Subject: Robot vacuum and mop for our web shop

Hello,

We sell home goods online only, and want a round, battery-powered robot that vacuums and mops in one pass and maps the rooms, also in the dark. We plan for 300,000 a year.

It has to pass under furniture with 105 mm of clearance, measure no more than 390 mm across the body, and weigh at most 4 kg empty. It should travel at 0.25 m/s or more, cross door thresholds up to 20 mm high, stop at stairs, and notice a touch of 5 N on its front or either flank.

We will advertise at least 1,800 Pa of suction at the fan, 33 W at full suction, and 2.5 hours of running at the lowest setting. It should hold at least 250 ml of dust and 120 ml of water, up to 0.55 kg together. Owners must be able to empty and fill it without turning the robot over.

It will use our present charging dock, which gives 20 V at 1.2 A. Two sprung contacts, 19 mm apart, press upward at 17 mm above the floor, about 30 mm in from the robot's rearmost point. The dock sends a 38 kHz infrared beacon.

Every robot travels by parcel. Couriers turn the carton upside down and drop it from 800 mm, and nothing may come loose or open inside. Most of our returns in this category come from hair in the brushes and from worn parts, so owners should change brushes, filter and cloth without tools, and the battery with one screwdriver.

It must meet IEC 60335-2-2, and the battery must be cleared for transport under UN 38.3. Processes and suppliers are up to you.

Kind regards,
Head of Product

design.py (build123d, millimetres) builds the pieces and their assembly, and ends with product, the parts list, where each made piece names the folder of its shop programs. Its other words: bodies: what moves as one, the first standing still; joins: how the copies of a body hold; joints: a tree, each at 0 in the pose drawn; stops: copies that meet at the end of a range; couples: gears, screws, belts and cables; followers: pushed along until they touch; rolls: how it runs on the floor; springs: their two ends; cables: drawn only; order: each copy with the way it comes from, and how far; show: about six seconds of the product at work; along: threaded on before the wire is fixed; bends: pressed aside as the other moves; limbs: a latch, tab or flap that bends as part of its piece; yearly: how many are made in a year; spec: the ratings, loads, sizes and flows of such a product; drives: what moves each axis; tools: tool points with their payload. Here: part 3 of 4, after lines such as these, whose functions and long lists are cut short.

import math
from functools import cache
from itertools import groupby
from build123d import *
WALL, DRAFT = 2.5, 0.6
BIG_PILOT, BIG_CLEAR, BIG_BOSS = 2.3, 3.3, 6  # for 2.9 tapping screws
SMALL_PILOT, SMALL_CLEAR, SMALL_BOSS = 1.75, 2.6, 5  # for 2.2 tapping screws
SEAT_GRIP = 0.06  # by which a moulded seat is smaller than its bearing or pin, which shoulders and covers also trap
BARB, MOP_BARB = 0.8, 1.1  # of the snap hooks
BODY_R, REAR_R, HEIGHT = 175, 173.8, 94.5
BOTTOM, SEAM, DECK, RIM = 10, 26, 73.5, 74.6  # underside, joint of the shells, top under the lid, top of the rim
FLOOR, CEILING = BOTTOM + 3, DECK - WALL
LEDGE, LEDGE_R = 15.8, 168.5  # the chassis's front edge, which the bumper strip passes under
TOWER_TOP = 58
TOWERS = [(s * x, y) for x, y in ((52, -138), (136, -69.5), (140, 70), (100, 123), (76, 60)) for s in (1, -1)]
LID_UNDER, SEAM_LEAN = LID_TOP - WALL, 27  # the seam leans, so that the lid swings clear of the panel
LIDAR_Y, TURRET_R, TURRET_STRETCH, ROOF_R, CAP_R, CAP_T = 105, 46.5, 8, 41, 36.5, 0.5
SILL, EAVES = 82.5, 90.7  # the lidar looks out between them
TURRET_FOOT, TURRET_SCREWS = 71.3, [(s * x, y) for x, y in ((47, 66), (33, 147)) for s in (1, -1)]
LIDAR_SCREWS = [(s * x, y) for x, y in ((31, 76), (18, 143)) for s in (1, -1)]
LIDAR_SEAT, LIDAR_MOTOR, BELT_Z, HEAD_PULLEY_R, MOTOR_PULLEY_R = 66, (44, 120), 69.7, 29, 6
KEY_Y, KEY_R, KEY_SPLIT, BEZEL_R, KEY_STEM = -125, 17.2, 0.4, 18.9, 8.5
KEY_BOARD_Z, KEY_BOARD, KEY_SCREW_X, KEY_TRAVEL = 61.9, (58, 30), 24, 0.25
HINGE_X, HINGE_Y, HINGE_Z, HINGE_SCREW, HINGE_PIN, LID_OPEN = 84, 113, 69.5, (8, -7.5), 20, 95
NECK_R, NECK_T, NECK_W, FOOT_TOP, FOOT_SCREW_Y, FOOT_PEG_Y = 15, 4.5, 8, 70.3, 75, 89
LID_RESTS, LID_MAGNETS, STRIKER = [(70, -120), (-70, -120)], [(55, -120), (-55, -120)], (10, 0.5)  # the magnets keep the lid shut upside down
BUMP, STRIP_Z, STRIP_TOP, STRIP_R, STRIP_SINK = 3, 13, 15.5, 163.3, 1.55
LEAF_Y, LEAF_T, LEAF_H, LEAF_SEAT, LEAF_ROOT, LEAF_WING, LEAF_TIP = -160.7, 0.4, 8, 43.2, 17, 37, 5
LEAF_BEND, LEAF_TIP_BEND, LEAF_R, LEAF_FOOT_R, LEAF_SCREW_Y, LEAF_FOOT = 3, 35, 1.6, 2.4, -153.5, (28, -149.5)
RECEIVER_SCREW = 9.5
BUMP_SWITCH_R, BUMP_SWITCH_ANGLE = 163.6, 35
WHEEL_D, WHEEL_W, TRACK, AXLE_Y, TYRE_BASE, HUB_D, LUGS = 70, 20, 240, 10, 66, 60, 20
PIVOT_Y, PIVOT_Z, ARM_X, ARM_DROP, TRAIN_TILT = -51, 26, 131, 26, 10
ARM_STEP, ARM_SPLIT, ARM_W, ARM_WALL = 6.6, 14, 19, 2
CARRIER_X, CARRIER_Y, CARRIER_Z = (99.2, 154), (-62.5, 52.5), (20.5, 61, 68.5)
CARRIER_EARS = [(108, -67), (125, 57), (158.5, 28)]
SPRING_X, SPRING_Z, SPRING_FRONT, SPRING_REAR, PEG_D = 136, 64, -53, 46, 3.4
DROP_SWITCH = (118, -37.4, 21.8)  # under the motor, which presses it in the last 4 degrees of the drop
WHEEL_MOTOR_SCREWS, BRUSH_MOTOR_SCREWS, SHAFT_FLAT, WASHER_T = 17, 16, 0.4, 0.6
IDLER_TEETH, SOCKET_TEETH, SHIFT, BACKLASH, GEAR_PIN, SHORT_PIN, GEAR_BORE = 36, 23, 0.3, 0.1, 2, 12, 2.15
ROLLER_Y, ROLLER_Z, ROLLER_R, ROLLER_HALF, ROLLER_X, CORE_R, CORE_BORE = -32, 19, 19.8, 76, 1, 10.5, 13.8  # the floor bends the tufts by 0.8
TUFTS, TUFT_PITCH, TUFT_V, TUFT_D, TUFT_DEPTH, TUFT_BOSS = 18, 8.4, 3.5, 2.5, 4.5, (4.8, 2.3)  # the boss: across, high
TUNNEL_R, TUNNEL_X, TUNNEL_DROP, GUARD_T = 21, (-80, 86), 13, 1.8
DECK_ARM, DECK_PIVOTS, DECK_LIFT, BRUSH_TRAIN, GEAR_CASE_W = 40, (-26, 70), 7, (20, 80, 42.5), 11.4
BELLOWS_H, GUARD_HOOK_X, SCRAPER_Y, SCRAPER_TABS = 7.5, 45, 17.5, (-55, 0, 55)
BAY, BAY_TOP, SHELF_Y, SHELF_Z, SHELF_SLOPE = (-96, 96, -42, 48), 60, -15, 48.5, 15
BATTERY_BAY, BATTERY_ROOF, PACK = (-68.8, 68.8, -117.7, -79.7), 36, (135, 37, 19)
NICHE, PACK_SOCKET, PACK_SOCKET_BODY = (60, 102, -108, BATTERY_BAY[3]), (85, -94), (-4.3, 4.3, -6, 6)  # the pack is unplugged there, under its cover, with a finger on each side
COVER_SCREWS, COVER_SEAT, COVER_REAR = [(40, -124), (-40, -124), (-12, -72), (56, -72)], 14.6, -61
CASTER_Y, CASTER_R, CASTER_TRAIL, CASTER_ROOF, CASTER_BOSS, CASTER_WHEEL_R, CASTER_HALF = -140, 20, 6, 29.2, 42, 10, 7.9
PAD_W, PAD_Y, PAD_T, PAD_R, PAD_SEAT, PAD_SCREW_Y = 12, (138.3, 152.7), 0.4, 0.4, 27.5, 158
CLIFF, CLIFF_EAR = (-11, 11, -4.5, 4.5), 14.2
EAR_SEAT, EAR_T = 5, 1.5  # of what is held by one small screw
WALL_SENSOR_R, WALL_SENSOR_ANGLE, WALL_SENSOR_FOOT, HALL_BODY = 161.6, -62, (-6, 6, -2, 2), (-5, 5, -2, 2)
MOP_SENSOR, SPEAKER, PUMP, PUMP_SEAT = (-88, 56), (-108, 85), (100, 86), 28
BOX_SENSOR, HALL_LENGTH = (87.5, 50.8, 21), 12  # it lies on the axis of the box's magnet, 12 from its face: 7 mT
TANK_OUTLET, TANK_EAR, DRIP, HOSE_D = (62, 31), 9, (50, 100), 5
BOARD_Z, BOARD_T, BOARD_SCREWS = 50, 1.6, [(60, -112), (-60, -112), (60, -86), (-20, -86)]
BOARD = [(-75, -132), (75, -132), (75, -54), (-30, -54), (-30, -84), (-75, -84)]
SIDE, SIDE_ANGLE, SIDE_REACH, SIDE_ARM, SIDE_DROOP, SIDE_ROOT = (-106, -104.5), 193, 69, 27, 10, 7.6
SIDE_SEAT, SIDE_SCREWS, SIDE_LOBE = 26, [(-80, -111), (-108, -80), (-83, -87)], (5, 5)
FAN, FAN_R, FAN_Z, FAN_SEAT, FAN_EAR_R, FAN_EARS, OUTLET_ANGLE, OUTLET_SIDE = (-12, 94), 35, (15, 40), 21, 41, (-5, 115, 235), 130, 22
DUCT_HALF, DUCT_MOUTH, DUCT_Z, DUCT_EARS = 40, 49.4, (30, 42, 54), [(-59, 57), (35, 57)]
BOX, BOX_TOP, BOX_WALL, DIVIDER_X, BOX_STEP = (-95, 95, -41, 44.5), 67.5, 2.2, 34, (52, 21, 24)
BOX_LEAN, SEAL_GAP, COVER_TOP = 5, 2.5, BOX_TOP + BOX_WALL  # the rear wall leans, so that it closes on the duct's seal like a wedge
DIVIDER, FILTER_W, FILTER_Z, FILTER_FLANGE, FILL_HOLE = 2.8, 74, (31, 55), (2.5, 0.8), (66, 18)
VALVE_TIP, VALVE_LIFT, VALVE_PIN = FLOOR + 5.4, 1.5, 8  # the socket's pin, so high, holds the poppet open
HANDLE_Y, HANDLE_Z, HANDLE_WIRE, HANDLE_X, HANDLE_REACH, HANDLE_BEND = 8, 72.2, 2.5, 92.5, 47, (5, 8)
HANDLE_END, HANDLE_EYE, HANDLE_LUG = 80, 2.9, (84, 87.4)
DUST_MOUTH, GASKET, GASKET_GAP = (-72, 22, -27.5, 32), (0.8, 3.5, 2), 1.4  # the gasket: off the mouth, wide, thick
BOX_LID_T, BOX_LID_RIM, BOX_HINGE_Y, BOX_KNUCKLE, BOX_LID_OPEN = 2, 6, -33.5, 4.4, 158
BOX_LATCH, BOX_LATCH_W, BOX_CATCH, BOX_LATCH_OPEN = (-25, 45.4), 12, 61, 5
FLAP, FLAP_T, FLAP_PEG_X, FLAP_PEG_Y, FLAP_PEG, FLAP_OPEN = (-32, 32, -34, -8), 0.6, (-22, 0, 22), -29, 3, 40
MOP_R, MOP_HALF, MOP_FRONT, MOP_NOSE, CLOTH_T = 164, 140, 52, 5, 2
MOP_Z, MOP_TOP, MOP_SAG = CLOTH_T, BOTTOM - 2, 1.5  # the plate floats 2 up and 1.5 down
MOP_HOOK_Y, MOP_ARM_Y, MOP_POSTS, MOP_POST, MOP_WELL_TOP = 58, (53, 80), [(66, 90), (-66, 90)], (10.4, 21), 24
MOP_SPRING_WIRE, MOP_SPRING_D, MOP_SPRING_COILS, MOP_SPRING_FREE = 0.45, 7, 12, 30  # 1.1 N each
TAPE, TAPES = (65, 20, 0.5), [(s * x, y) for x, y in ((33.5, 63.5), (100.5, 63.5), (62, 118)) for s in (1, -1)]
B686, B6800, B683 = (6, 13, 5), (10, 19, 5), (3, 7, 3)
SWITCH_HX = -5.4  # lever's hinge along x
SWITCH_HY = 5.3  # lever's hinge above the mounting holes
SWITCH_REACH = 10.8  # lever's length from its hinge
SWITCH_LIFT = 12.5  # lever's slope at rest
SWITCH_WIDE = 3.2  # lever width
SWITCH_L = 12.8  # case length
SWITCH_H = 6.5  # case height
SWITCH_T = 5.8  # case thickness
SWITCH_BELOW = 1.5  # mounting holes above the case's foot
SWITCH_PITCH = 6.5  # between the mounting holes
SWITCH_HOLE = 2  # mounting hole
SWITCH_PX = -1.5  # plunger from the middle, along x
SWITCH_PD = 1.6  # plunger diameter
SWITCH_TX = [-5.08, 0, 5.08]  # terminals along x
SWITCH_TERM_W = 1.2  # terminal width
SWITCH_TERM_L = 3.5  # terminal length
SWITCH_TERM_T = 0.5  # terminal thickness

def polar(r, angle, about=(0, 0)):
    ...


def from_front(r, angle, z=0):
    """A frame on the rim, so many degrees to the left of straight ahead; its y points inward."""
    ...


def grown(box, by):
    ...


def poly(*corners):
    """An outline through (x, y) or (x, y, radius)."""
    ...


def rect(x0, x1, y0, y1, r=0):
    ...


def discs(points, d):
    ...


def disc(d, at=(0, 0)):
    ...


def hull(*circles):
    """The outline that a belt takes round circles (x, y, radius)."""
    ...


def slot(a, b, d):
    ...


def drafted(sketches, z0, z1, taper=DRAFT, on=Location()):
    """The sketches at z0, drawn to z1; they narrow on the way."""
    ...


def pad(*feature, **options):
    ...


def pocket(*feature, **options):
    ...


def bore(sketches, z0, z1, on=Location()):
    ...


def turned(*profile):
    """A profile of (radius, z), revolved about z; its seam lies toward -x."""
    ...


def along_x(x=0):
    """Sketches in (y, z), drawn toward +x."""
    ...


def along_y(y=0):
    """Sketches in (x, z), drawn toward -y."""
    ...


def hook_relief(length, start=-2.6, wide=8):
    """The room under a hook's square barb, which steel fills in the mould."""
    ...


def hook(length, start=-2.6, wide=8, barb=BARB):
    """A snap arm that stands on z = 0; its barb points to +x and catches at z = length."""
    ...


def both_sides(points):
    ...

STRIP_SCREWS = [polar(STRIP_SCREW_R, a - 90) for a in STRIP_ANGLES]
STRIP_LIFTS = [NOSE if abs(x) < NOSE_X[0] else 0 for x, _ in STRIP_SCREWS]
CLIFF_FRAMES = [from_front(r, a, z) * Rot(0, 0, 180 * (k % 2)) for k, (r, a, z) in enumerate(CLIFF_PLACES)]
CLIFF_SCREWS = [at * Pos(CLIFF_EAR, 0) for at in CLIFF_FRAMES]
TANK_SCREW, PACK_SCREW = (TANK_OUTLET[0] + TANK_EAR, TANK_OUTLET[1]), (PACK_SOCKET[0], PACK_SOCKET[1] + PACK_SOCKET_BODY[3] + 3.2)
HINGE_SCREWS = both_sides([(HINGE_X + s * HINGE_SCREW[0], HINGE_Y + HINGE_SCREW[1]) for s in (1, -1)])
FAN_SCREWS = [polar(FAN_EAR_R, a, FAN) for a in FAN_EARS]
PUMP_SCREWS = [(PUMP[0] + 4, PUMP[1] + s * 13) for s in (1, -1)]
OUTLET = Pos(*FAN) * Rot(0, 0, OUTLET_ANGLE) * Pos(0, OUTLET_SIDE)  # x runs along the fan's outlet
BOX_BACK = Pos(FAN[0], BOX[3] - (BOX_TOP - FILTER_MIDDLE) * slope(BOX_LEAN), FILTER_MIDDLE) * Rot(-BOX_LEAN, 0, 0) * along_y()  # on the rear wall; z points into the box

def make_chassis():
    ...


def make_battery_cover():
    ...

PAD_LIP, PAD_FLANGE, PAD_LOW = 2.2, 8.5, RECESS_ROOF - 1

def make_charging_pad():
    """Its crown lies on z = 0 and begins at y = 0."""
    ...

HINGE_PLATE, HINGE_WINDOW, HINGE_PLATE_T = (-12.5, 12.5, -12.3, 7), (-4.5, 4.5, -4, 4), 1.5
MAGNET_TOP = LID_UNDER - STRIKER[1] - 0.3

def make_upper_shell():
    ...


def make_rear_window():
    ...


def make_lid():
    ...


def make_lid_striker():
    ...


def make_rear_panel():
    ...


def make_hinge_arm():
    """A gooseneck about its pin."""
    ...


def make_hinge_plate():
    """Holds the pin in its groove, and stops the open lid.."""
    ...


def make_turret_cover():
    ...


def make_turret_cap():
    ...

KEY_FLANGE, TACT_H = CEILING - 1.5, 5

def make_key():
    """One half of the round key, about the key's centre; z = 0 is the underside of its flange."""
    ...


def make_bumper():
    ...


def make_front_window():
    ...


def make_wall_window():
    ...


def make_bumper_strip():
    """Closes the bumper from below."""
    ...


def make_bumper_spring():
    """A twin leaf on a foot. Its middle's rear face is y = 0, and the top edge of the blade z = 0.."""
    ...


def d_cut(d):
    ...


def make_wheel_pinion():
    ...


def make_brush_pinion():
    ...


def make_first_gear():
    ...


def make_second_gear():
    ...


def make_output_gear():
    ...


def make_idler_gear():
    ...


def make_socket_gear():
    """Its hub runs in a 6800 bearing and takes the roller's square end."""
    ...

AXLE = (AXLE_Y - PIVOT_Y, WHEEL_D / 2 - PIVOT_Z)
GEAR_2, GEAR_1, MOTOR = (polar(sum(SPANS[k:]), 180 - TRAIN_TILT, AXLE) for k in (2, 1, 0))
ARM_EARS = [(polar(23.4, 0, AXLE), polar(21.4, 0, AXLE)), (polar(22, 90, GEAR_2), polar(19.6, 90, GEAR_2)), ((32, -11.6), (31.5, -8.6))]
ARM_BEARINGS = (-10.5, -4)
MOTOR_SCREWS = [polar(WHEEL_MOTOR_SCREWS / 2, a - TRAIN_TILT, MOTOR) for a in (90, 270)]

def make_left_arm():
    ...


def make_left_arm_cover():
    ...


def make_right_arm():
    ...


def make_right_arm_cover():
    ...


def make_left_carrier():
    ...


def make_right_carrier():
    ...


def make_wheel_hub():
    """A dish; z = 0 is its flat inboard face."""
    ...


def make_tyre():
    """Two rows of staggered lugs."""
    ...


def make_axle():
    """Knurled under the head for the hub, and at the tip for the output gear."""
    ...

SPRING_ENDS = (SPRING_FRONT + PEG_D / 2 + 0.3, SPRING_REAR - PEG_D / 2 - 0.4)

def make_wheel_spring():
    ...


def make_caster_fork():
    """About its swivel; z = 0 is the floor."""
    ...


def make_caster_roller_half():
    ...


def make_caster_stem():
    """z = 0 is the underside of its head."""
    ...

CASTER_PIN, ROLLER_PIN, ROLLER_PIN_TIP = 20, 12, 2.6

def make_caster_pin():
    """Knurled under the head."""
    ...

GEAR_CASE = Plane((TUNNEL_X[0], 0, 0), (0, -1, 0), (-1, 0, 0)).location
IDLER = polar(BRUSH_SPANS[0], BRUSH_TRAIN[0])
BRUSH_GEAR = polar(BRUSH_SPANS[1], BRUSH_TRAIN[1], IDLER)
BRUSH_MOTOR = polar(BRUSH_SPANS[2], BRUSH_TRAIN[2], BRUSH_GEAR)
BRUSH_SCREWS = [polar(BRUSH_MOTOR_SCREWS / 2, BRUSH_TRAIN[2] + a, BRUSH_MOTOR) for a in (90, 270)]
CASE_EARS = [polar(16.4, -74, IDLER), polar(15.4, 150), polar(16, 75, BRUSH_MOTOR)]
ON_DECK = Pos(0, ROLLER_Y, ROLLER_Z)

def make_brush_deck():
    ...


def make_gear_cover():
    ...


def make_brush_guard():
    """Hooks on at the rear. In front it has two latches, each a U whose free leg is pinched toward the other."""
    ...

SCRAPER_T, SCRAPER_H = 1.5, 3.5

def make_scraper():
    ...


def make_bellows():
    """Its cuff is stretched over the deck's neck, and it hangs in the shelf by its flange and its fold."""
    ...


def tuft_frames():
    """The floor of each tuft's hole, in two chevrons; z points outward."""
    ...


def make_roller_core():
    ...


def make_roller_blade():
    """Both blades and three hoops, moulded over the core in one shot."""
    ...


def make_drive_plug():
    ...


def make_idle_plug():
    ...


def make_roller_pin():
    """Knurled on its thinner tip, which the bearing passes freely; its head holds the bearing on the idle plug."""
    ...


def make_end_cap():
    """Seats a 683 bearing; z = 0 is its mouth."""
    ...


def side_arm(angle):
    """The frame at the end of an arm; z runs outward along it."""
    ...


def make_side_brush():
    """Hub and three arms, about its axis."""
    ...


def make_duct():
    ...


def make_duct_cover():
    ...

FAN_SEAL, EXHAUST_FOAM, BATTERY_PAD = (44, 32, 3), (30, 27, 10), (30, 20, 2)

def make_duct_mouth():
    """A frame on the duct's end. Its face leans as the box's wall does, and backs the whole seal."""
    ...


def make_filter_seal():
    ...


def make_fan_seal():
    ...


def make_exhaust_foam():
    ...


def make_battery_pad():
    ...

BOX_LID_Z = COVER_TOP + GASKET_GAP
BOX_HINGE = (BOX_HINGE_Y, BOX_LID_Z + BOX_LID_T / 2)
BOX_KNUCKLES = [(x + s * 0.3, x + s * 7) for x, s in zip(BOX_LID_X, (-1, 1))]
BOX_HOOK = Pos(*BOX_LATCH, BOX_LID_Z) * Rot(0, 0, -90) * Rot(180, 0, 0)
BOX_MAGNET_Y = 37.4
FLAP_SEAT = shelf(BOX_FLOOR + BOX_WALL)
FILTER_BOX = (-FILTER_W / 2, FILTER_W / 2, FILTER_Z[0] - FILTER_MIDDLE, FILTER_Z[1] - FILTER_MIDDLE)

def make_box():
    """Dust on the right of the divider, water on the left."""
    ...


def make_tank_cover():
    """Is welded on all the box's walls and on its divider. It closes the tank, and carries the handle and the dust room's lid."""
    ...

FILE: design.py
def make_box_lid():
    """Swings on two pins at the front, and latches on the box's rear wall."""
    (x0, x1, _, y1), (x, y), top = grown(DUST_MOUTH, BOX_LID_RIM), BOX_LATCH, BOX_LID_Z + BOX_LID_T
    with BuildPart() as lid:
        pad([poly((x0, BOX_HINGE_Y), (x1, BOX_HINGE_Y), (x1, y1, 9), (x0, y1, 9)), rect(x - BOX_LATCH_W / 2 - 4, x + BOX_LATCH_W / 2 + 4, y1 - 4, y + 1.9, 1.5)], BOX_LID_Z, top, 0)
        pad(rect(*grown(DUST_MOUTH, -1), 4), BOX_LID_Z, BOX_TOP - 1)  # a rim keeps it flat on the gasket
        pocket(rect(*grown(DUST_MOUTH, -2.5), 2.5), BOX_TOP - 1, BOX_LID_Z)
        for end, s in ((x0, 1), (x1, -1)):
            pad(disc(BOX_KNUCKLE, BOX_HINGE), end, end + s * 6.5, 0, on=along_x())
            bore(disc(GEAR_PIN + 0.2, BOX_HINGE), end, end + s * 5.4, on=along_x())
        add(BOX_HOOK * hook_relief(BOX_LID_Z - BOX_CATCH, wide=BOX_LATCH_W), mode=Mode.SUBTRACT)
        add(BOX_HOOK * hook(BOX_LID_Z - BOX_CATCH, wide=BOX_LATCH_W))
    return lid.part


def make_box_gasket():
    """Soft foam under the lid."""
    off, wide, t = GASKET
    with BuildPart() as gasket:
        pad(rect(*grown(DUST_MOUTH, off + wide), 5 + off + wide), 0, t, 0)
        bore(rect(*grown(DUST_MOUTH, off), 5 + off), 0, t)
    return gasket.part


def flap_outline():
    """As it lies on the box's sloping floor."""
    along = lambda y: (y - SHELF_Y) / math.cos(math.radians(SHELF_SLOPE))
    return rect(*FLAP[:2], along(FLAP[2]), along(FLAP[3]), 3) - discs([(x, along(FLAP_PEG_Y)) for x in FLAP_PEG_X], FLAP_PEG)


def make_inlet_flap():
    """The air lifts it; at rest it keeps the dirt in the box."""
    with BuildPart() as flap:
        pad(flap_outline(), 0, FLAP_T, 0, on=FLAP_SEAT.location)
    return flap.part


def make_tank_plug():
    """z = 0 lies on the tank's cover."""
    with BuildPart() as plug:
        add(turned((0, 1.6), (9.5, 1.6), (10, 1), (10, 0), (7.25, 0), (7.25, -BOX_WALL), (7.8, -BOX_WALL - 0.5), (6.6, -5), (5.2, -5), (5.2, 0), (0, 0)))
        pad(slot((0, 0), (13, 0), 7), 0.2, 1.6, 0)
        bore(disc(1.3), -1, 2)  # lets air in as the water runs out
    return plug.part


def make_handle():
    """A wire bail. Its ends lie on the x axis and point inward through the cover's lugs, so that a load drives them further in."""
    end, x, (small, large) = HANDLE_END, HANDLE_X, HANDLE_BEND
    with BuildPart() as handle:
        with BuildLine() as path:
            FilletPolyline((-end, 0), (-x, 0), (-x, -HANDLE_REACH), (x, -HANDLE_REACH), (x, 0), (end, 0), radius=(small, large, large, small))
        with BuildSketch(Plane.YZ.offset(-end)):
            Circle(HANDLE_WIRE / 2)
        sweep(path=path.line)
    return handle.part


MOP_HOOKS = [Pos(s * MOP_HALF, MOP_HOOK_Y, MOP_TOP) * Rot(0, 0, 90 - 90 * s) for s in (1, -1)]
MOP_HOOK_H = FLOOR + MOP_SAG - MOP_TOP
MOP_NOTCH = [(-22, 131), (22, 131), (41, 177), (-41, 177)]


def mop_outline(by=0, nose=0):
    with BuildSketch() as outline:
        Circle(MOP_R + by)
        add(rect(-MOP_HALF - by, MOP_HALF + by, MOP_FRONT - nose - by, 180), mode=Mode.INTERSECT)
        add(poly(*[(x - math.copysign(by, x), y + by) for x, y in MOP_NOTCH]), mode=Mode.SUBTRACT)
        fillet(outline.vertices(), 4)
    return outline.sketch


def mop_tray(by, low):
    """The plate's outside, or its inside so far within; the leading edge slopes, to ride up a step."""
    nose = Plane((0, MOP_FRONT + 1.4 * by, MOP_Z), (1, 0, 0), (0, 1, 1))
    return drafted(mop_outline(-by, MOP_NOSE), MOP_TOP, low)[0].split(nose, Keep.TOP)


def mop_slots():
    """They free a stretch of each side's rim as the arm of a latch."""
    (tip, root), x = MOP_ARM_Y, MOP_HALF
    slit = [(x - 5, 44), (x + 3, 44), (x + 3, tip), (x - 2.1, tip), (x - 2.1, root, 1.2), (x - 5, root, 1.2)]
    return drafted([poly(*[(s * u, *rest) for u, *rest in slit][::s]) for s in (1, -1)], MOP_TOP, MOP_Z)


def make_mop_plate():
    """Floats on two posts, whose springs press it on the floor. Pinching its two pads takes it off."""
    top, (post, high), (long, wide, t) = MOP_Z + WALL, MOP_POST, TAPE
    trough = lambda by: rect(-103 - by, 103 + by, DRIP[1] - 2 - by, DRIP[1] + 2 + by, 1.5 + by) + disc(9 + 2 * by, DRIP)
    with BuildPart() as plate:
        add(mop_tray(0, MOP_Z))
        add(mop_tray(2, top), mode=Mode.SUBTRACT)
        pad([trough(1.4), disc(8.6, MOP_SENSOR)], top, MOP_TOP)
        pad([rect(x - 0.7, x + 0.7, MOP_FRONT - 1, 130) for x in (-66, -16, 16, 66)], top - 1, MOP_TOP - 0.6, 0)
        pad(discs(MOP_POSTS, post), top, high)
        pocket(discs(MOP_POSTS, MOP_SPRING_D + 0.7), high, top + 3.4)
        pocket(discs(MOP_POSTS, MOP_SPRING_D + 0.3), top + 3.4, top + 3, 25)
        bore(discs(MOP_POSTS, MOP_SPRING_D - SEAT_GRIP), top, top + 3)  # grips the spring's end coils
        bore(disc(6.15, MOP_SENSOR), top, MOP_TOP)
        # Each stroke of the pump floods the narrow trough; its holes end on the cloth, which wicks
        pocket(trough(0), MOP_TOP, top)
        bore(discs([(x, DRIP[1]) for x in range(-100, 101, 40)], 1.5), MOP_Z, top)
        bore([Pos(*p) * rect(*grown((-long / 2, long / 2, -wide / 2, wide / 2), 0.3), 2) for p in TAPES], MOP_Z, MOP_Z + 2 * t)
        add(mop_slots(), mode=Mode.SUBTRACT)
        pad([rect(s * (MOP_HALF - 1), s * (MOP_HALF + 2), MOP_HOOK_Y + 5.5, MOP_HOOK_Y + 13.5, 0.8) for s in (1, -1)], MOP_TOP, MOP_Z + 1)
        add([at * hook(MOP_HOOK_H, 0, barb=MOP_BARB) for at in MOP_HOOKS])
    return plate.part


def make_mop_spring():
    return sleeve(MOP_SPRING_D - 2 * MOP_SPRING_WIRE, MOP_SPRING_D, MOP_WELL_TOP - MOP_Z - WALL)


def make_mop_cloth():
    with BuildPart() as cloth:
        pad(mop_outline(), 0, CLOTH_T, 0)
    return cloth.part


# ---- Boards

def make_main_board():
    with BuildPart() as board:
        pad(poly(*[(*p, 2) for p in BOARD]), 0, BOARD_T, 0)
        bore(discs(BOARD_SCREWS, 3.2), 0, BOARD_T)
    return board.part


def make_key_board():
    w, h = KEY_BOARD
    with BuildPart() as board:
        pad(rect(-w / 2, w / 2, -h / 2, h / 2, 2), 0, BOARD_T, 0)
        bore(discs(both_sides([(KEY_SCREW_X, 0)]), 2.7), 0, BOARD_T)
    return board.part


def pan_head(d, length, head, high, point):
    with BuildPart() as screw:
        add(turned((0, -length), (d / 2 - point[0], -length), (d / 2, point[1] - length), (d / 2, 0), (head / 2, 0), (head / 2, 0.5 * high), (0.32 * head, high), (0, high)))
        bore([rect(-0.27 * head, 0.27 * head, -0.3, 0.3), rect(-0.3, 0.3, -0.27 * head, 0.27 * head)], 0.45 * high, high)
    return screw.part


def make_tapping_screw(d, length):
    return pan_head(d, length, 1.9 * d, 0.83 * d, (0.4 * d, 0.8 * d))


def make_motor_screw():
    return pan_head(2.5, 5, 5, 2.1, (0.3, 0.3))


def sleeve(inside, outside, length):
    with BuildPart() as ring:
        pad(disc(outside), 0, length, 0)
        bore(disc(inside), 0, length)
    return ring.part


def rod(d, length, edge=0.2):
    with BuildPart() as pin:
        pad(disc(d), 0, length, 0)
        chamfer(pin.edges().filter_by(GeomType.CIRCLE), edge)
    return pin.part


def make_bearing_ring(size, outer):
    d, big, wide = size
    race = d + 0.32 * (big - d)
    with BuildPart() as ring:
        pad(disc(big if outer else race), 0, wide, 0)
        bore(disc(race + 0.4 if outer else d), 0, wide)
    return ring.part


def make_wheel_motor():
    """A 370 can with the encoder's board on its back; the shaft points to +z."""
    with BuildPart() as motor:
        pad(disc(24.4), 0, -30.8, 0)
        fillet(motor.edges().group_by(Axis.Z)[-1], 0.8)
        pad(disc(6.4), 0, 1.7, 0)
        pad(disc(23), -30.8, -32, 0)
        pad([rect(7, 10.5, -4, 4), rect(-2, 2, 7, 9), rect(-9, -7, -2, 2)], -32, -34.6, 0)  # socket and Hall sensors
        bore(disc(2.06), -33, 2)
        bore(discs([(0, s * WHEEL_MOTOR_SCREWS / 2) for s in (1, -1)], 2.5), -3.5, 0)
    return motor.part


def make_wheel_rotor():
    with BuildPart() as rotor:
        pad(disc(2), -33, 2.2, 0)
        pad(d_cut(2), 2.2, 6.2, 0)
        pad(disc(12), -32.6, -34.8, 0)  # the encoder's magnet
    return rotor.part


def make_brush_motor():
    with BuildPart() as motor:
        pad(disc(27.7), 0, -32.3, 0)
        fillet(motor.edges().group_by(Axis.Z)[-1], 0.9)
        pad(disc(26.7), -32.3, -37.8, 0)
        pad(disc(10), -40.3, 2, 0)
        pad([rect(x - 0.2, x + 0.2, -1.4, 1.4) for x in (9.1, -9.1)], -37.8, -42.8, 0)
        bore(disc(2.34), -3, 3)
        bore(discs([(s * BRUSH_MOTOR_SCREWS / 2, 0) for s in (1, -1)], 2.5), -3, 0)
    return motor.part


def make_brush_rotor():
    with BuildPart() as rotor:
        pad(disc(2.3), -2.9, 3.1, 0)
        pad(d_cut(2.3), 3.1, 12, 0)  # ordered with a flat
    return rotor.part


def make_side_gearmotor():
    """About its output; z = 0 is the underside of its ears."""
    ears = [(x - SIDE[0], y - SIDE[1]) for x, y in SIDE_SCREWS]
    with BuildPart() as unit:
        pad([slot(p, (0, 0), 7.5) for p in ears], 0, 2, 0)
        pad(hull((0, 0, 13), (*SIDE_LOBE, 16.5)), 0, 11, 0)
        pad(disc(32, SIDE_LOBE), 11, 28, 0)
        pad(disc(30, SIDE_LOBE), 28, 30.5, 0)
        pad(disc(8, SIDE_LOBE), 30.5, 32, 0)
        pad(disc(14), 0, BOTTOM + 0.4 - SIDE_SEAT, 0)
        bore(disc(7.3), -20, 4)
        bore(discs(ears, BIG_CLEAR), 0, 2)
    return unit.part


def make_side_output():
    with BuildPart() as shaft:
        pad(disc(7.2), 3.9, 9.4 - SIDE_SEAT, 0)
        pad(rect(-2.5, 2.5, -2.5, 2.5), 9.4 - SIDE_SEAT, 4.8 - SIDE_SEAT, 0)
    return shaft.part


def make_side_tuft():
    """A bundle of nylon that fans out into three strands; z = 0 is the end of its arm."""
    with BuildPart() as tuft:
        pad(disc(TUFT_D + 0.3), -7, 2, 0)
        for spread, length in ((-3.6, SIDE_REACH - SIDE_ARM - 3), (0, SIDE_REACH - SIDE_ARM - 1), (3.6, SIDE_REACH - SIDE_ARM - 2)):
            with Locations(Pos(0, spread / 7, 1) * Rot(-spread, 1.7 - SIDE_DROOP, 0)):
                Cone(0.65, 1.3, length, align=(Align.CENTER, Align.CENTER, Align.MIN))
    return tuft.part


def make_roller_tuft():
    length, root = ROLLER_R - CORE_R - TUFT_BOSS[1] + TUFT_DEPTH, TUFT_D / 2 + 0.05
    with BuildPart() as tuft:
        add(turned((0, 0), (root, 0), (root, TUFT_DEPTH + 0.5), (2.6, length - 0.3), (0, length)))
    return tuft.part


LIDAR_PULLEY = (LIDAR_MOTOR[0], LIDAR_MOTOR[1] - LIDAR_Y)


def make_lidar_base():
    """About the head's axis; z = 0 is the underside of its ears."""
    ears = [(x, y - LIDAR_Y) for x, y in LIDAR_SCREWS]
    with BuildPart() as base:
        pad([slot(p, (0, 0), 8) for p in ears] + [hull((0, 0, 34), (*LIDAR_PULLEY, 13))], 0, 2, 0)
        pad(disc(64), 0, -5, 0)
        pad(disc(24.4, LIDAR_PULLEY), 0, -13, 0)
        pad(rect(28, 36, -22, -10), 0, -4, 0)  # socket
        pad(disc(25), 2, 10, 0)  # carries the head's bearing and the power coil
        bore(discs(ears, SMALL_CLEAR), 0, 2)
        bore(disc(2.1, LIDAR_PULLEY), -6, 2)
    return base.part


def make_lidar_head():
    eye = (SILL + EAVES) / 2 - LIDAR_SEAT
    with BuildPart() as head:
        add(turned((12.55, 2.4), (HEAD_PULLEY_R, 2.4), (HEAD_PULLEY_R, 5.6), (32, 5.6), (32, 24.8, 1.5), (0, 24.8), (0, 10.1), (12.55, 10.1)))
        bore([disc(7.5, (-13, eye)), disc(5, (13, eye))], 26.5, 33, on=along_y())  # lens and laser
    return head.part


def make_lidar_pulley():
    with BuildPart() as pulley:
        add(turned((0, -5.9), (1, -5.9), (1, 2.3), (MOTOR_PULLEY_R, 2.3), (MOTOR_PULLEY_R, 4.9), (0, 4.9)))
    return pulley.part


def make_lidar_belt():
    with BuildPart() as belt:
        pad(hull((0, 0, HEAD_PULLEY_R + 1.3), (*LIDAR_PULLEY, MOTOR_PULLEY_R + 1.3)), -0.65, 0.65, 0)
        bore(hull((0, 0, HEAD_PULLEY_R), (*LIDAR_PULLEY, MOTOR_PULLEY_R)), -1, 1)
    return belt.part


def make_fan_housing():
    """A scroll with its inlet on top; z = 0 is the floor."""
    (low, high), outlet = FAN_Z, Pos(-FAN[0], -FAN[1]) * OUTLET
    ears = [polar(FAN_EAR_R, a) for a in FAN_EARS]
    with BuildPart() as fan:
        pad([slot(p, (0, 0), 10) for p in ears], FAN_SEAT + 2, FAN_SEAT + 4, 0)
        pad([disc(2 * FAN_R), outlet * rect(0, 58, -13, 12.6)], low, high, 0)
        bore([disc(2 * FAN_R - 3.6), outlet * rect(0, 59, -11.2, 10.8)], low + 2, high - 2)
        bore(disc(FAN_SEAL[1]), high - 2, high)
        pad(disc(22), low + 2, low + 11, 0)  # stator and driver
        bore(disc(3.06), low + 2, low + 11)
        bore(discs(ears, 6), low, high)
    return fan.part


def make_impeller():
    low, high = FAN_Z
    with BuildPart() as impeller:
        add(turned((0, low + 2.1), (1.5, low + 2.1), (1.5, low + 11.4), (11.6, low + 11.4), (11.6, low + 8), (28, low + 8), (28, low + 9.2), (12.8, low + 9.2), (12.8, low + 12.6), (0, low + 14)))
        pad([Rot(0, 0, a) * Pos(14.5, 0) * Rot(0, 0, 50) * rect(0, 16, -0.5, 0.5) for a in range(0, 360, 40)], low + 9, high - 3.4, 0)
        add(turned((16.5, high - 3.6), (28, high - 3.6), (28, high - 2.6), (16.5, high - 2.6)))
    return impeller.part


def make_fan_mount():
    with BuildPart() as mount:
        add(turned((2.1, 0), (4.3, 0), (4.3, 2), (3, 2), (3, 4), (4.3, 4), (4.3, 6), (2.1, 6)))
    return mount.part


def make_pump():
    """Its ports point to -x; z = 0 is the underside of its ears."""
    ears = [(x - PUMP[0], y - PUMP[1]) for x, y in PUMP_SCREWS]
    with BuildPart() as pump:
        pad(slot(*ears, 8), 0, 2, 0)
        pad(rect(-9, 9, -9, 9, 2), 0, 18, 0)
        pad(disc(15.5, (0, 9)), 9, 30, 0, on=along_x())
        pad(discs([(4.5, 9), (-4.5, 9)], 3.6), -9, -15, 0, on=along_x())
        bore(discs(ears, BIG_CLEAR), 0, 2)
    return pump.part


def screw_ear(at):
    """An ear for one small screw, on a part that stands on z = 0."""
    pad(slot((0, 0), at, SMALL_BOSS), EAR_SEAT, EAR_SEAT + EAR_T, 0)
    bore(disc(SMALL_CLEAR, at), EAR_SEAT, EAR_SEAT + EAR_T)


def make_tank_socket():
    with BuildPart() as elbow:
        pad(disc(11), 0, 9.5, 0)
        screw_ear((TANK_EAR, 0))
        pad(disc(3.6, (0, 3)), 0, -12, 0, on=along_y())
        bore(disc(9), 5, 10)
        bore(disc(4.4), 2, 5)
        bore(disc(2, (0, 3)), 0, -12, on=along_y())
        pad(disc(1.4), 1.5, VALVE_PIN, 0)  # opens the tank's valve
    return elbow.part


def make_socket_cup():
    """Its thin lip lies on the valve's spigot."""
    with BuildPart() as cup:
        add(turned((4, 0), (4.5, 0), (4.5, 4.5), (3.9, 4.5), (3.05, 2.2), (3.45, 2), (4, 3.4)))
    return cup.part


def make_pack_socket():
    """Hangs through the roof of the niche; z = 0 is the roof's upper face."""
    with BuildPart() as socket:
        pad(rect(*PACK_SOCKET_BODY), -6, 8, 0)
        screw_ear((0, PACK_SCREW[1] - PACK_SOCKET[1]))
        bore(rect(*grown(PACK_SOCKET_BODY, -0.8)), -6, 0)
    return socket.part


def make_pack_plug():
    with BuildPart() as plug:
        pad(rect(*grown(PACK_SOCKET_BODY, -0.78)), 0, -6, 0)
        pad(rect(*PACK_SOCKET_BODY), -6, -12, 0)
    return plug.part


def make_tank_valve():
    """z = 0 is the tip of its spigot; the seat is at its collar, and the dip hose goes on the nipple."""
    collar = BOX_STEP[2] - VALVE_TIP
    with BuildPart() as valve:
        add(turned((1.6, 0), (2.4, 0), (3.2, 1), (3.2, collar - 1), (4.5, collar - 1), (4.5, collar), (3.5, collar), (3.5, 14), (1.5, 14), (1.5, 18), (0.9, 18),
                   (0.9, 12.5), (2.7, 12.5), (2.7, collar), (1.6, collar)))
    return valve.part


def make_valve_poppet():
    """In the valve's frame, held open by the socket's pin. Its spring is not drawn."""
    seat = BOX_STEP[2] - VALVE_TIP + VALVE_LIFT
    with BuildPart() as poppet:
        pad(disc(1.4), FLOOR + VALVE_PIN - VALVE_TIP, seat, 0)
        pad(disc(4.2), seat, seat + 1.5, 0)
        pad([rect(-2.6, 2.6, -0.4, 0.4), rect(-0.4, 0.4, -2.6, 2.6)], seat + 1.5, 12.2, 0)  # guide fins
    return poppet.part


def make_filter():
    """A framed cassette; z = 0 is the outer face of its flange, and the pleats lie at +z. A nib at each end snaps in behind the box's wall."""
    (x0, x1, y0, y1), (flange, t), catch = FILTER_BOX, FILTER_FLANGE, BOX_WALL + 0.05
    with BuildPart() as cassette:
        pad(rect(*FILTER_BOX, 2), 0, 12, 0)
        pad(rect(*grown(FILTER_BOX, flange), 3), 0, t, 0)
        pad([poly((s * (x1 - 1), catch), (s * (x1 + 0.6), catch), (s * (x1 + 0.6), catch + 0.6), (s * (x1 - 1), catch + 5)) for s in (1, -1)], -3, 3, 0, on=along_y())
        bore([rect(x - 1.4, x + 1.4, y0 + 2, y1 - 2) for x in range(-32, 33, 4)], -1, 11)
        bore([rect(s * (x1 - 2.4), s * (x1 - 1.2), y0 + 2, y1 - 2) for s in (1, -1)], t, 12)  # the end walls give
    return cassette.part


def make_battery():
    length, wide, high = PACK
    with BuildPart() as pack:
        pad(slot(((high - wide) / 2, 0), ((wide - high) / 2, 0), high), -length / 2, length / 2, 0, on=along_x())
        chamfer(pack.faces().filter_by(Plane.YZ).edges(), 1)
    return pack.part


def make_cliff_sensor():
    with BuildPart() as sensor:
        pad(rect(*CLIFF, 2), BOTTOM - FLOOR, 9, 0)
        screw_ear((CLIFF_EAR, 0))
        bore(discs([(5, 0), (-5, 0)], 6), BOTTOM - FLOOR, -2)  # emitter and receiver
    return sensor.part


def make_wall_sensor():
    with BuildPart() as sensor:
        pad(rect(*WALL_SENSOR_FOOT), 0, 12, 0)
        pad(rect(-8, 8, -3, 2.6, 1), 12, 21, 0)
        bore(discs([(4, 16.5), (-4, 16.5)], 5), 2, 4, on=along_y())
    return sensor.part


def make_dock_receiver():
    with BuildPart() as sensor:
        pad(slot((-RECEIVER_SCREW, 0), (RECEIVER_SCREW, 0), 6), 0, 1.5, 0)
        pad(rect(-5, 5, -6, 3, 1.5), 0, 13, 0)
        bore(disc(5, (0, 8.5)), 5, 7, on=along_y())
        bore(discs(both_sides([(RECEIVER_SCREW, 0)]), SMALL_CLEAR), 0, 2)
    return sensor.part


def make_hall_sensor():
    """It senses along z, through its end at z = 0."""
    with BuildPart() as sensor:
        pad(rect(*HALL_BODY), 0, HALL_LENGTH, 0)
    return sensor.part


def make_speaker():
    with BuildPart() as speaker:
        add(turned((12, 0), (14, 0), (14, 1.2), (11, 3.2), (6.8, 3.2), (6.8, 5), (0, 5), (0, 1.5), (12, 0.6)))
    return speaker.part


def make_switch_case():
    top = SWITCH_H - SWITCH_BELOW
    with BuildPart() as case:
        with Locations((0, top - SWITCH_H / 2, SWITCH_T / 2)):
            Box(SWITCH_L, SWITCH_H, SWITCH_T)
        chamfer(case.edges().filter_by(Axis.Z), 0.4)
        with Locations((-SWITCH_PITCH / 2, 0, SWITCH_T / 2), (SWITCH_PITCH / 2, 0, SWITCH_T / 2)):
            Cylinder(SWITCH_HOLE / 2, SWITCH_T, mode=Mode.SUBTRACT)
        with Locations((SWITCH_PX, top - 1.4, SWITCH_T / 2)):
            Box(SWITCH_PD + 0.9, 2.8, SWITCH_PD + 0.1, mode=Mode.SUBTRACT)  # the plunger's guide
        with Locations((SWITCH_HX, SWITCH_HY, SWITCH_T / 2)):
            Cylinder(0.65, SWITCH_WIDE + 0.2, mode=Mode.SUBTRACT)  # groove for the lever's hinge
        with BuildSketch(Plane.XY.offset(SWITCH_T - 1.2)):
            with Locations((0, top - SWITCH_H / 2)):
                Rectangle(SWITCH_L, SWITCH_H)
                Rectangle(SWITCH_L - 0.4, SWITCH_H - 0.4, mode=Mode.SUBTRACT)
        extrude(amount=0.15, mode=Mode.SUBTRACT)  # joint of case and cover
    return case.part


def make_switch_lever():
    under = (SWITCH_PX - SWITCH_HX) * math.tan(math.radians(SWITCH_LIFT)) + SWITCH_HY  # the lever's height over the plunger
    foot = SWITCH_H - SWITCH_BELOW - 1
    with BuildPart() as lever:
        with Locations(Location((SWITCH_HX, SWITCH_HY, SWITCH_T / 2), (0, 0, SWITCH_LIFT))):
            Cylinder(0.6, SWITCH_WIDE)  # rolled end, the hinge
            with Locations((SWITCH_REACH / 2, 0, 0)):
                Box(SWITCH_REACH, 0.3, SWITCH_WIDE)
        with Locations(Location((SWITCH_PX, (under - 0.1 + foot) / 2, SWITCH_T / 2), (90, 0, 0))):
            Cylinder(SWITCH_PD / 2, under - 0.1 - foot)  # the plunger, which follows the lever
    return lever.part


def make_switch_terminals():
    with BuildPart() as tabs:
        with Locations(*[(x, -SWITCH_BELOW - SWITCH_TERM_L / 2, SWITCH_T / 2) for x in SWITCH_TX]):
            Box(SWITCH_TERM_T, SWITCH_TERM_L, SWITCH_TERM_W)
    return tabs.part


def make_tact_body():
    with BuildPart() as body:
        pad(rect(-3, 3, -3, 3), 0, 3.5, 0)
        pad([rect(-4.5, 4.5, y - 0.35, y + 0.35) for y in (2.25, -2.25)], 0, 0.3, 0)
        bore(disc(3.7), 2.45, 4)
    return body.part


def make_tact_button():
    with BuildPart() as button:
        pad(disc(3.5), 2.7, TACT_H, 0)
    return button.part


def make_tape():
    long, wide, t = TAPE
    with BuildPart() as tape:
        pad(rect(-long / 2, long / 2, -wide / 2, wide / 2, 2), 0, t, 0)
    return tape.part


# ---- Places

SIDES = (1, -1)  # left, right
FLIP = Rot(180, 0, 0)
ON_CASE = ON_DECK * GEAR_CASE
ON_ROLLER = ON_CASE * Pos(0, 0, TUNNEL_X[0] - ROLLER_X) * Rot(0, 0, BRUSH_TRAIN[0] + 90)
ON_IDLE_END = ON_ROLLER * Pos(0, 0, -ROLLER_HALF) * FLIP
ON_SIDE_BRUSH = Pos(*SIDE) * Rot(0, 0, SIDE_ANGLE)
ON_LIDAR = Pos(0, LIDAR_Y, LIDAR_SEAT)
KEY_BOARD_TOP, BOARD_TOP = KEY_BOARD_Z + BOARD_T, BOARD_Z + BOARD_T
KEY_FRAMES = [Pos(0, KEY_Y) * Rot(0, 0, a) for a in (0, 180)]
DROP_SWITCHES = [along_y(DROP_SWITCH[1] + SWITCH_T / 2) * Pos(s * DROP_SWITCH[0], DROP_SWITCH[2]) for s in SIDES]
BUMP_SWITCHES = [from_front(BUMP_SWITCH_R, s * BUMP_SWITCH_ANGLE, SEAM) * Rot(0, 0, 180) for s in SIDES]
PACK_AT = (0, sum(BATTERY_BAY[2:]) / 2, BATTERY_ROOF - WALL - PACK[2] / 2)


def in_arm(side, at=(0, 0), out=0, turn=0):
    """A frame in a wheel arm; its z points outboard on either side."""
    return along_x(side * ARM_X) * Pos(PIVOT_Y + at[0], PIVOT_Z + at[1], side * out) * Rot(0, 0, turn) * (Rot() if side > 0 else FLIP)


def screws(points, z, up=False):
    return [Pos(*p, z) * (FLIP if up else Rot()) for p in points]


if __name__ == "__main__":
    big, long, small, slim = (make_tapping_screw(*size) for size in ((2.9, 9.5), (2.9, 13), (2.2, 6.5), (2.2, 9.5)))
    motor_screw, washer, fan_sleeve, striker = make_motor_screw(), sleeve(2.6, 5.1, WASHER_T), sleeve(3.2, 4.2, 6), make_lid_striker()
    first_gear, second_gear, output_gear, wheel_pinion = make_first_gear(), make_second_gear(), make_output_gear(), make_wheel_pinion()
    wheel_motor, wheel_rotor, hub, tyre, axle, spring = make_wheel_motor(), make_wheel_rotor(), make_wheel_hub(), make_tyre(), make_axle(), make_wheel_spring()
    inner_686, outer_686 = make_bearing_ring(B686, False), make_bearing_ring(B686, True)
    switch_case, switch_lever, switch_terminals = make_switch_case(), make_switch_lever(), make_switch_terminals()
    tact_body, tact_button, key = make_tact_body(), make_tact_button(), make_key()
    hinge_arm, hinge_plate, contact, roller_half = make_hinge_arm(), make_hinge_plate(), make_charging_pad(), make_caster_roller_half()
    roller_tuft, side_tuft, cliff_sensor, mop_spring = make_roller_tuft(), make_side_tuft(), make_cliff_sensor(), make_mop_spring()
    receiver, hall_sensor, fan_mount, battery_pad, tape = make_dock_receiver(), make_hall_sensor(), make_fan_mount(), make_battery_pad(), make_tape()
    gear_pin, short_pin, pivot_pin, hinge_pin, magnet = rod(GEAR_PIN, 20), rod(GEAR_PIN, SHORT_PIN), rod(4, 55, 0.4), rod(3, HINGE_PIN, 0.3), rod(6, 3)
    wheel_out = (TRACK - WHEEL_W) / 2 - ARM_X

    assembly = Compound(children=[
        Pos() * make_chassis(),  # Chassis-1
        Pos() * make_upper_shell(),  # Upper shell-1
        *[at * big for at in screws(TOWERS, TOWER_TOP - WALL, up=True)],  # Shell screw
        Pos() * make_rear_window(),  # Rear window-1
        Pos() * make_lid(),  # Lid-1
        Pos() * make_rear_panel(),  # Rear panel-1
        *[along_x(s * HINGE_X) * Pos(HINGE_Y, HINGE_Z) * hinge_arm for s in SIDES],  # Hinge arm
        *[along_x(s * HINGE_X - HINGE_PIN / 2) * Pos(HINGE_Y, HINGE_Z) * hinge_pin for s in SIDES],  # Hinge pin
        *[Pos(s * HINGE_X, HINGE_Y, HINGE_Z + 1.5) * hinge_plate for s in SIDES],  # Hinge plate
        *[at * small for at in screws(HINGE_SCREWS, HINGE_Z + 1.5 + HINGE_PLATE_T)],  # Hinge screw
        *[at * slim for at in screws(both_sides([(HINGE_X, FOOT_SCREW_Y)]), FOOT_TOP - NECK_T, up=True)],  # Lid screw
        *[Pos(*p, LID_UNDER - STRIKER[1]) * striker for p in LID_MAGNETS],  # Lid striker
        *[Pos(*p, MAGNET_TOP - 3) * magnet for p in LID_MAGNETS],  # Lid magnet
        Pos() * make_turret_cover(),  # Turret cover-1
        Pos(0, LIDAR_Y, HEIGHT - CAP_T) * make_turret_cap(),  # Turret cap-1
        *[at * slim for at in screws(TURRET_SCREWS, DECK)],  # Turret screw
        ON_LIDAR * make_lidar_base(),  # Lidar base-1
        ON_LIDAR * make_lidar_head(),  # Lidar head-1
        ON_LIDAR * Pos(*LIDAR_PULLEY) * make_lidar_pulley(),  # Lidar pulley-1
        Pos(0, LIDAR_Y, BELT_Z) * make_lidar_belt(),  # Lidar belt-1
        *[at * small for at in screws(LIDAR_SCREWS, LIDAR_SEAT + 2)],  # Lidar screw
        *[at * Pos(0, 0, KEY_FLANGE) * key for at in KEY_FRAMES],  # Key
        Pos(0, KEY_Y, KEY_BOARD_Z) * make_key_board(),  # Key board-1
        *[at * Pos(0, KEY_STEM, KEY_BOARD_TOP) * tact_body for at in KEY_FRAMES],  # Key switch
        *[at * Pos(0, KEY_STEM, KEY_BOARD_TOP) * tact_button for at in KEY_FRAMES],  # Key switch button
        *[at * small for at in screws(both_sides([(KEY_SCREW_X, KEY_Y)]), KEY_BOARD_Z, up=True)],  # Key board screw
        Pos() * make_bumper(),  # Bumper-1
        Pos() * make_front_window(),  # Front window-1
        Pos() * make_wall_window(),  # Wall window-1
        Pos() * make_bumper_strip(),  # Bumper strip-1
        *[Pos(*p, STRIP_Z + lift + STRIP_SINK) * FLIP * small for p, lift in zip(STRIP_SCREWS, STRIP_LIFTS)],  # Strip screw
        Pos(0, LEAF_Y, LEAF_SEAT - LEAF_FOOT_R - 1) * make_bumper_spring(),  # Bumper spring-1
        *[at * switch_case for at in BUMP_SWITCHES],  # Bump switch
        *[at * switch_terminals for at in BUMP_SWITCHES],  # Bump switch terminals
        *[at * switch_lever for at in BUMP_SWITCHES],  # Bump switch lever
        Pos() * make_left_carrier(),  # Left carrier-1
        Pos() * make_right_carrier(),  # Right carrier-1
        *[at * big for at in screws(both_sides(CARRIER_EARS), CARRIER_Z[0] + 2)],  # Carrier screw
        along_x(ARM_X) * Pos(PIVOT_Y, PIVOT_Z) * make_left_arm(),  # Left arm-1
        along_x(-ARM_X) * Pos(PIVOT_Y, PIVOT_Z) * make_right_arm(),  # Right arm-1
        along_x(ARM_X) * Pos(PIVOT_Y, PIVOT_Z) * make_left_arm_cover(),  # Left arm cover-1
        along_x(-ARM_X) * Pos(PIVOT_Y, PIVOT_Z) * make_right_arm_cover(),  # Right arm cover-1
        *[in_arm(s, p, ARM_SPLIT + 2) * small for s in SIDES for p, _ in ARM_EARS],  # Arm screw
        *[in_arm(s, out=CARRIER_X[0] - ARM_X) * pivot_pin for s in SIDES],  # Pivot pin
        *[in_arm(s, MOTOR, ARM_STEP, -TRAIN_TILT) * wheel_motor for s in SIDES],  # Wheel motor
        *[in_arm(s, MOTOR, ARM_STEP, -TRAIN_TILT) * wheel_rotor for s in SIDES],  # Wheel rotor
        *[in_arm(s, p, ARM_STEP + ARM_WALL) * washer for s in SIDES for p in MOTOR_SCREWS],  # Wheel motor washer
        *[in_arm(s, p, ARM_STEP + ARM_WALL + WASHER_T) * motor_screw for s in SIDES for p in MOTOR_SCREWS],  # Wheel motor screw
        *[in_arm(s, MOTOR, 8.8, -TRAIN_TILT) * wheel_pinion for s in SIDES],  # Wheel pinion
        *[in_arm(s, GEAR_1, 9, -TRAIN_TILT) * first_gear for s in SIDES],  # First gear
        *[in_arm(s, GEAR_2, 12.5, -TRAIN_TILT) * second_gear for s in SIDES],  # Second gear
        *[in_arm(s, AXLE, 2.3, -TRAIN_TILT) * output_gear for s in SIDES],  # Output gear
        *[in_arm(s, p, -2) * gear_pin for s in SIDES for p in (GEAR_1, GEAR_2)],  # Gear pin
        *[in_arm(s, AXLE, out) * outer_686 for s in SIDES for out in ARM_BEARINGS],  # Wheel bearing outer ring
        *[in_arm(s, AXLE, out) * inner_686 for s in SIDES for out in ARM_BEARINGS],  # Wheel bearing inner ring
        *[in_arm(s, AXLE, wheel_out) * axle for s in SIDES],  # Axle
        *[in_arm(s, AXLE, wheel_out) * hub for s in SIDES],  # Wheel hub
        *[in_arm(s, AXLE, wheel_out) * tyre for s in SIDES],  # Tyre
        *[Pos(s * SPRING_X, SPRING_ENDS[0], SPRING_Z) * Rot(-90, 0, 0) * spring for s in SIDES],  # Wheel spring
        *[at * switch_case for at in DROP_SWITCHES],  # Drop switch
        *[at * switch_terminals for at in DROP_SWITCHES],  # Drop switch terminals
        *[at * switch_lever for at in DROP_SWITCHES],  # Drop switch lever
        Pos(0, CASTER_Y) * make_caster_fork(),  # Caster fork-1
        Pos(0, CASTER_Y, CASTER_BOSS + 0.3) * make_caster_stem(),  # Caster stem-1
        *[Pos(0, CASTER_Y + CASTER_TRAIL, CASTER_WHEEL_R) * Rot(0, s * 90, 0) * roller_half for s in SIDES],  # Caster roller half
        along_x(CASTER_PIN / 2 + 0.05) * Pos(CASTER_Y + CASTER_TRAIL, CASTER_WHEEL_R) * make_caster_pin(),  # Caster pin-1
        ON_DECK * make_brush_deck(),  # Brush deck-1
        ON_CASE * Pos(0, 0, GEAR_CASE_W) * make_gear_cover(),  # Gear cover-1
        *[ON_CASE * at * small for at in screws(CASE_EARS, GEAR_CASE_W + 1.8)],  # Gear cover screw
        ON_CASE * Pos(*BRUSH_MOTOR) * Rot(0, 0, BRUSH_TRAIN[2] + 90) * make_brush_motor(),  # Brush motor-1
        ON_CASE * Pos(*BRUSH_MOTOR) * Rot(0, 0, BRUSH_TRAIN[2] + 180) * make_brush_rotor(),  # Brush rotor-1
        *[ON_CASE * at * washer for at in screws(BRUSH_SCREWS, 2)],  # Brush motor washer
        *[ON_CASE * at * motor_screw for at in screws(BRUSH_SCREWS, 2 + WASHER_T)],  # Brush motor screw
        ON_CASE * Pos(*BRUSH_MOTOR, 3.1) * Rot(0, 0, BRUSH_TRAIN[2] + 180) * make_brush_pinion(),  # Brush pinion-1
        ON_CASE * Pos(*BRUSH_GEAR, 3.45) * Rot(0, 0, BRUSH_TRAIN[1] + 180) * first_gear,  # First gear-3
        ON_CASE * Pos(*IDLER, 6.9) * Rot(0, 0, BRUSH_TRAIN[0]) * make_idler_gear(),  # Idler gear-1
        ON_CASE * Pos(0, 0, 6.8) * Rot(0, 0, BRUSH_TRAIN[0]) * make_socket_gear(),  # Socket gear-1
        *[ON_CASE * Pos(*p, 0.8) * short_pin for p in (BRUSH_GEAR, IDLER)],  # Brush gear pin
        ON_CASE * Pos(0, 0, 1) * make_bearing_ring(B6800, True),  # Socket bearing outer ring-1
        ON_CASE * Pos(0, 0, 1) * make_bearing_ring(B6800, False),  # Socket bearing inner ring-1
        ON_ROLLER * make_roller_core(),  # Roller core-1
        ON_ROLLER * make_roller_blade(),  # Roller blade-1
        *[ON_ROLLER * at * roller_tuft for at in tuft_frames()],  # Roller tuft
        ON_ROLLER * Pos(0, 0, ROLLER_HALF) * make_drive_plug(),  # Drive plug-1
        ON_IDLE_END * make_idle_plug(),  # Idle plug-1
        ON_IDLE_END * Pos(0, 0, 4.5 + B683[2]) * make_roller_pin(),  # Roller pin-1
        ON_IDLE_END * Pos(0, 0, 4.5) * make_bearing_ring(B683, False),  # Cap bearing inner ring-1
        ON_IDLE_END * Pos(0, 0, 4.5) * make_bearing_ring(B683, True),  # Cap bearing outer ring-1
        ON_IDLE_END * Pos(0, 0, 4.5) * make_end_cap(),  # End cap-1

        ON_DECK * make_brush_guard(),  # Brush guard-1
        ON_DECK * Pos(0, SCRAPER_Y + SCRAPER_T, -TUNNEL_DROP - GUARD_T) * along_y() * make_scraper(),  # Scraper-1
        Pos() * make_bellows(),  # Bellows-1
        Pos(*SIDE, SIDE_SEAT) * make_side_gearmotor(),  # Side gearmotor-1
        ON_SIDE_BRUSH * Pos(0, 0, SIDE_SEAT) * make_side_output(),  # Side gearmotor output-1
        *[at * big for at in screws(SIDE_SCREWS, SIDE_SEAT + 2)],  # Gearmotor screw
        ON_SIDE_BRUSH * make_side_brush(),  # Side brush-1
        *[ON_SIDE_BRUSH * side_arm(a) * side_tuft for a in (0, 120, 240)],  # Side brush bristles
        Pos(*FAN) * make_fan_housing(),  # Fan housing-1
        Pos(*FAN) * make_impeller(),  # Fan impeller-1
        *[Pos(*p, FAN_SEAT) * fan_mount for p in FAN_SCREWS],  # Fan mount
        *[Pos(*p, FAN_SEAT) * fan_sleeve for p in FAN_SCREWS],  # Fan sleeve
        *[at * long for at in screws(FAN_SCREWS, FAN_SEAT + 6)],  # Fan screw
        Pos() * make_duct(),  # Duct-1
        Pos(0, 0, DUCT_Z[2]) * make_duct_cover(),  # Duct cover-1
        *[at * big for at in screws(DUCT_EARS, DUCT_Z[2])],  # Duct screw
        Pos(*FAN, DUCT_Z[1] - FAN_SEAL[2]) * make_fan_seal(),  # Fan seal-1
        Pos() * make_duct_mouth(),  # Duct mouth-1
        BOX_BACK * Pos(0, 0, -SEAL_GAP) * make_filter_seal(),  # Filter seal-1
        OUTLET * Pos(58, 0, FLOOR + EXHAUST_FOAM[1] / 2) * along_x() * make_exhaust_foam(),  # Exhaust foam-1
        Pos() * make_box(),  # Box-1
        Pos() * make_tank_cover(),  # Tank cover-1
        Pos() * make_box_lid(),  # Box lid-1
        Pos(0, 0, BOX_LID_Z - GASKET[2]) * make_box_gasket(),  # Box gasket-1
        *[along_x(x) * Pos(*BOX_HINGE) * short_pin for x in (BOX_KNUCKLES[0][1], BOX_KNUCKLES[1][1] - SHORT_PIN)],  # Box lid pin
        Pos() * make_inlet_flap(),  # Inlet flap-1
        Pos(*FILL_HOLE, COVER_TOP) * Rot(0, 0, 180) * make_tank_plug(),  # Tank plug-1
        Pos(0, HANDLE_Y, HANDLE_Z) * make_handle(),  # Handle-1
        BOX_BACK * make_filter(),  # Filter-1
        Pos(*TANK_OUTLET, VALVE_TIP) * make_tank_valve(),  # Tank valve-1
        Pos(*TANK_OUTLET, VALVE_TIP) * make_valve_poppet(),  # Tank valve poppet-1
        Pos(BOX_SENSOR[0], BOX_MAGNET_Y, BOX_SENSOR[2]) * Rot(-90, 0, 0) * magnet,  # Magnet-1
        Pos(*TANK_OUTLET, FLOOR) * make_tank_socket(),  # Tank socket-1
        Pos(*TANK_OUTLET, FLOOR + 5) * make_socket_cup(),  # Tank socket cup-1
        Pos(*PUMP, PUMP_SEAT) * make_pump(),  # Pump-1
        *[at * big for at in screws(PUMP_SCREWS, PUMP_SEAT + 2)],  # Pump screw
        Pos() * make_mop_plate(),  # Mop plate-1
        Pos(*MOP_SENSOR, MOP_Z + WALL) * magnet,  # Magnet-2
        *[Pos(*p, MOP_Z + WALL) * mop_spring for p in MOP_POSTS],  # Mop spring
        *[Pos(*p, MOP_Z + TAPE[2]) * tape for p in TAPES],  # Hook tape
        *[Pos(*p, MOP_Z) * tape for p in TAPES],  # Loop tape
        Pos() * make_mop_cloth(),  # Mop cloth-1
        Pos(*PACK_AT) * make_battery(),  # Battery-1
        Pos(*PACK_SOCKET, BATTERY_ROOF) * make_pack_socket(),  # Battery socket-1
        Pos(*PACK_SOCKET, BATTERY_ROOF) * make_pack_plug(),  # Battery plug-1
        Pos() * make_battery_cover(),  # Battery cover-1
        *[Pos(s * 45, PACK_AT[1], FLOOR) * battery_pad for s in SIDES],  # Battery pad
        *[at * big for at in screws(COVER_SCREWS, COVER_SEAT - 2, up=True)],  # Cover screw
        Pos(0, 0, BOARD_Z) * make_main_board(),  # Main board-1
        *[at * big for at in screws(BOARD_SCREWS, BOARD_TOP)],  # Board screw
        *[Pos(s * RECEIVER_SCREW, PAD_Y[0], PAD_LOW) * contact for s in SIDES],  # Charging pad
        Pos(0, LEAF_SCREW_Y, LEAF_SEAT + LEAF_T) * receiver,  # Dock receiver-1
        Pos(0, PAD_SCREW_Y, PAD_SEAT + PAD_T) * Rot(0, 0, 180) * receiver,  # Dock receiver-2
        *[Pos(s * RECEIVER_SCREW, y, z + 1.5) * small for y, z in ((LEAF_SCREW_Y, LEAF_SEAT + LEAF_T), (PAD_SCREW_Y, PAD_SEAT + PAD_T)) for s in SIDES],  # Receiver screw
        *[at * cliff_sensor for at in CLIFF_FRAMES],  # Cliff sensor
        *[at * Pos(0, 0, EAR_SEAT + EAR_T) * small for at in (*CLIFF_SCREWS, Pos(*TANK_SCREW, FLOOR), Pos(*PACK_SCREW, BATTERY_ROOF))],  # Ear screw
        from_front(WALL_SENSOR_R, WALL_SENSOR_ANGLE, LEDGE + WALL) * make_wall_sensor(),  # Wall sensor-1
        *[at * hall_sensor for at in (Pos(*BOX_SENSOR) * Rot(-90, 0, 0), Pos(*MOP_SENSOR, FLOOR))],  # Hall sensor
        Pos(*SPEAKER, FLOOR + 1) * make_speaker(),  # Speaker-1
    ])


# ---- Product

X, Y, Z = [1, 0, 0], [0, 1, 0], [0, 0, 1]
UP, DOWN = Z, [0, 0, -1]
HANDS = [(1, "left", 1), (2, "right", -1)]


def copies(name, last, first=1):
    return [f"{name}-{k}" for k in range(first, last + 1)]


def of_side(name, n, each):
    return copies(name, n * each, (n - 1) * each + 1)


def spot(frame):
    return [round(v, 3) for v in frame.position]


def made(material, finish, *names, **more):
    return {n: {"folder": n.lower().replace(" ", "_"), "material": material, "finish": finish, **more} for n in names}


def bought(what, *names, **more):
    return {n: {"bought": what, **more} for n in names}


def unit(what, parts, **more):
    """parts: name, material, finish, grams."""
    return {name: {"bought": what, "material": material, "finish": finish, "grams": grams, **(more if k == 0 else {})} for k, (name, material, finish, grams) in enumerate(parts)}


def tapped(*points):
    return [{"male": False, "d": 2.5, "pitch": 0.45, "from": [x, y, 0], "to": [x, y, -3]} for x, y in points]


def hinge(name, on, at, axis, **more):
    return {"name": name, "type": "hinge", "on": on, "moves": name, "at": list(at), "axis": list(axis), **more}


def slide(name, at, axis, travel, **more):
    return {"name": name, "type": "slide", "on": "frame", "moves": name, "at": list(at), "axis": axis, "range": [0, travel], **more}


def limb(name, of, corner, other, root, axis, angle):
    return {"name": name, "of": of, "box": [list(map(min, corner, other)), list(map(max, corner, other))], "at": list(root), "axis": axis, "range": [0, angle]}


def put(what, way=None, travel=60, **more):
    return {"put": [what] if isinstance(what, str) else what, **({"from": list(way), "travel": travel} if way else {}), **more}


def group(name, *steps):
    return {"group": name, "steps": list(steps)}
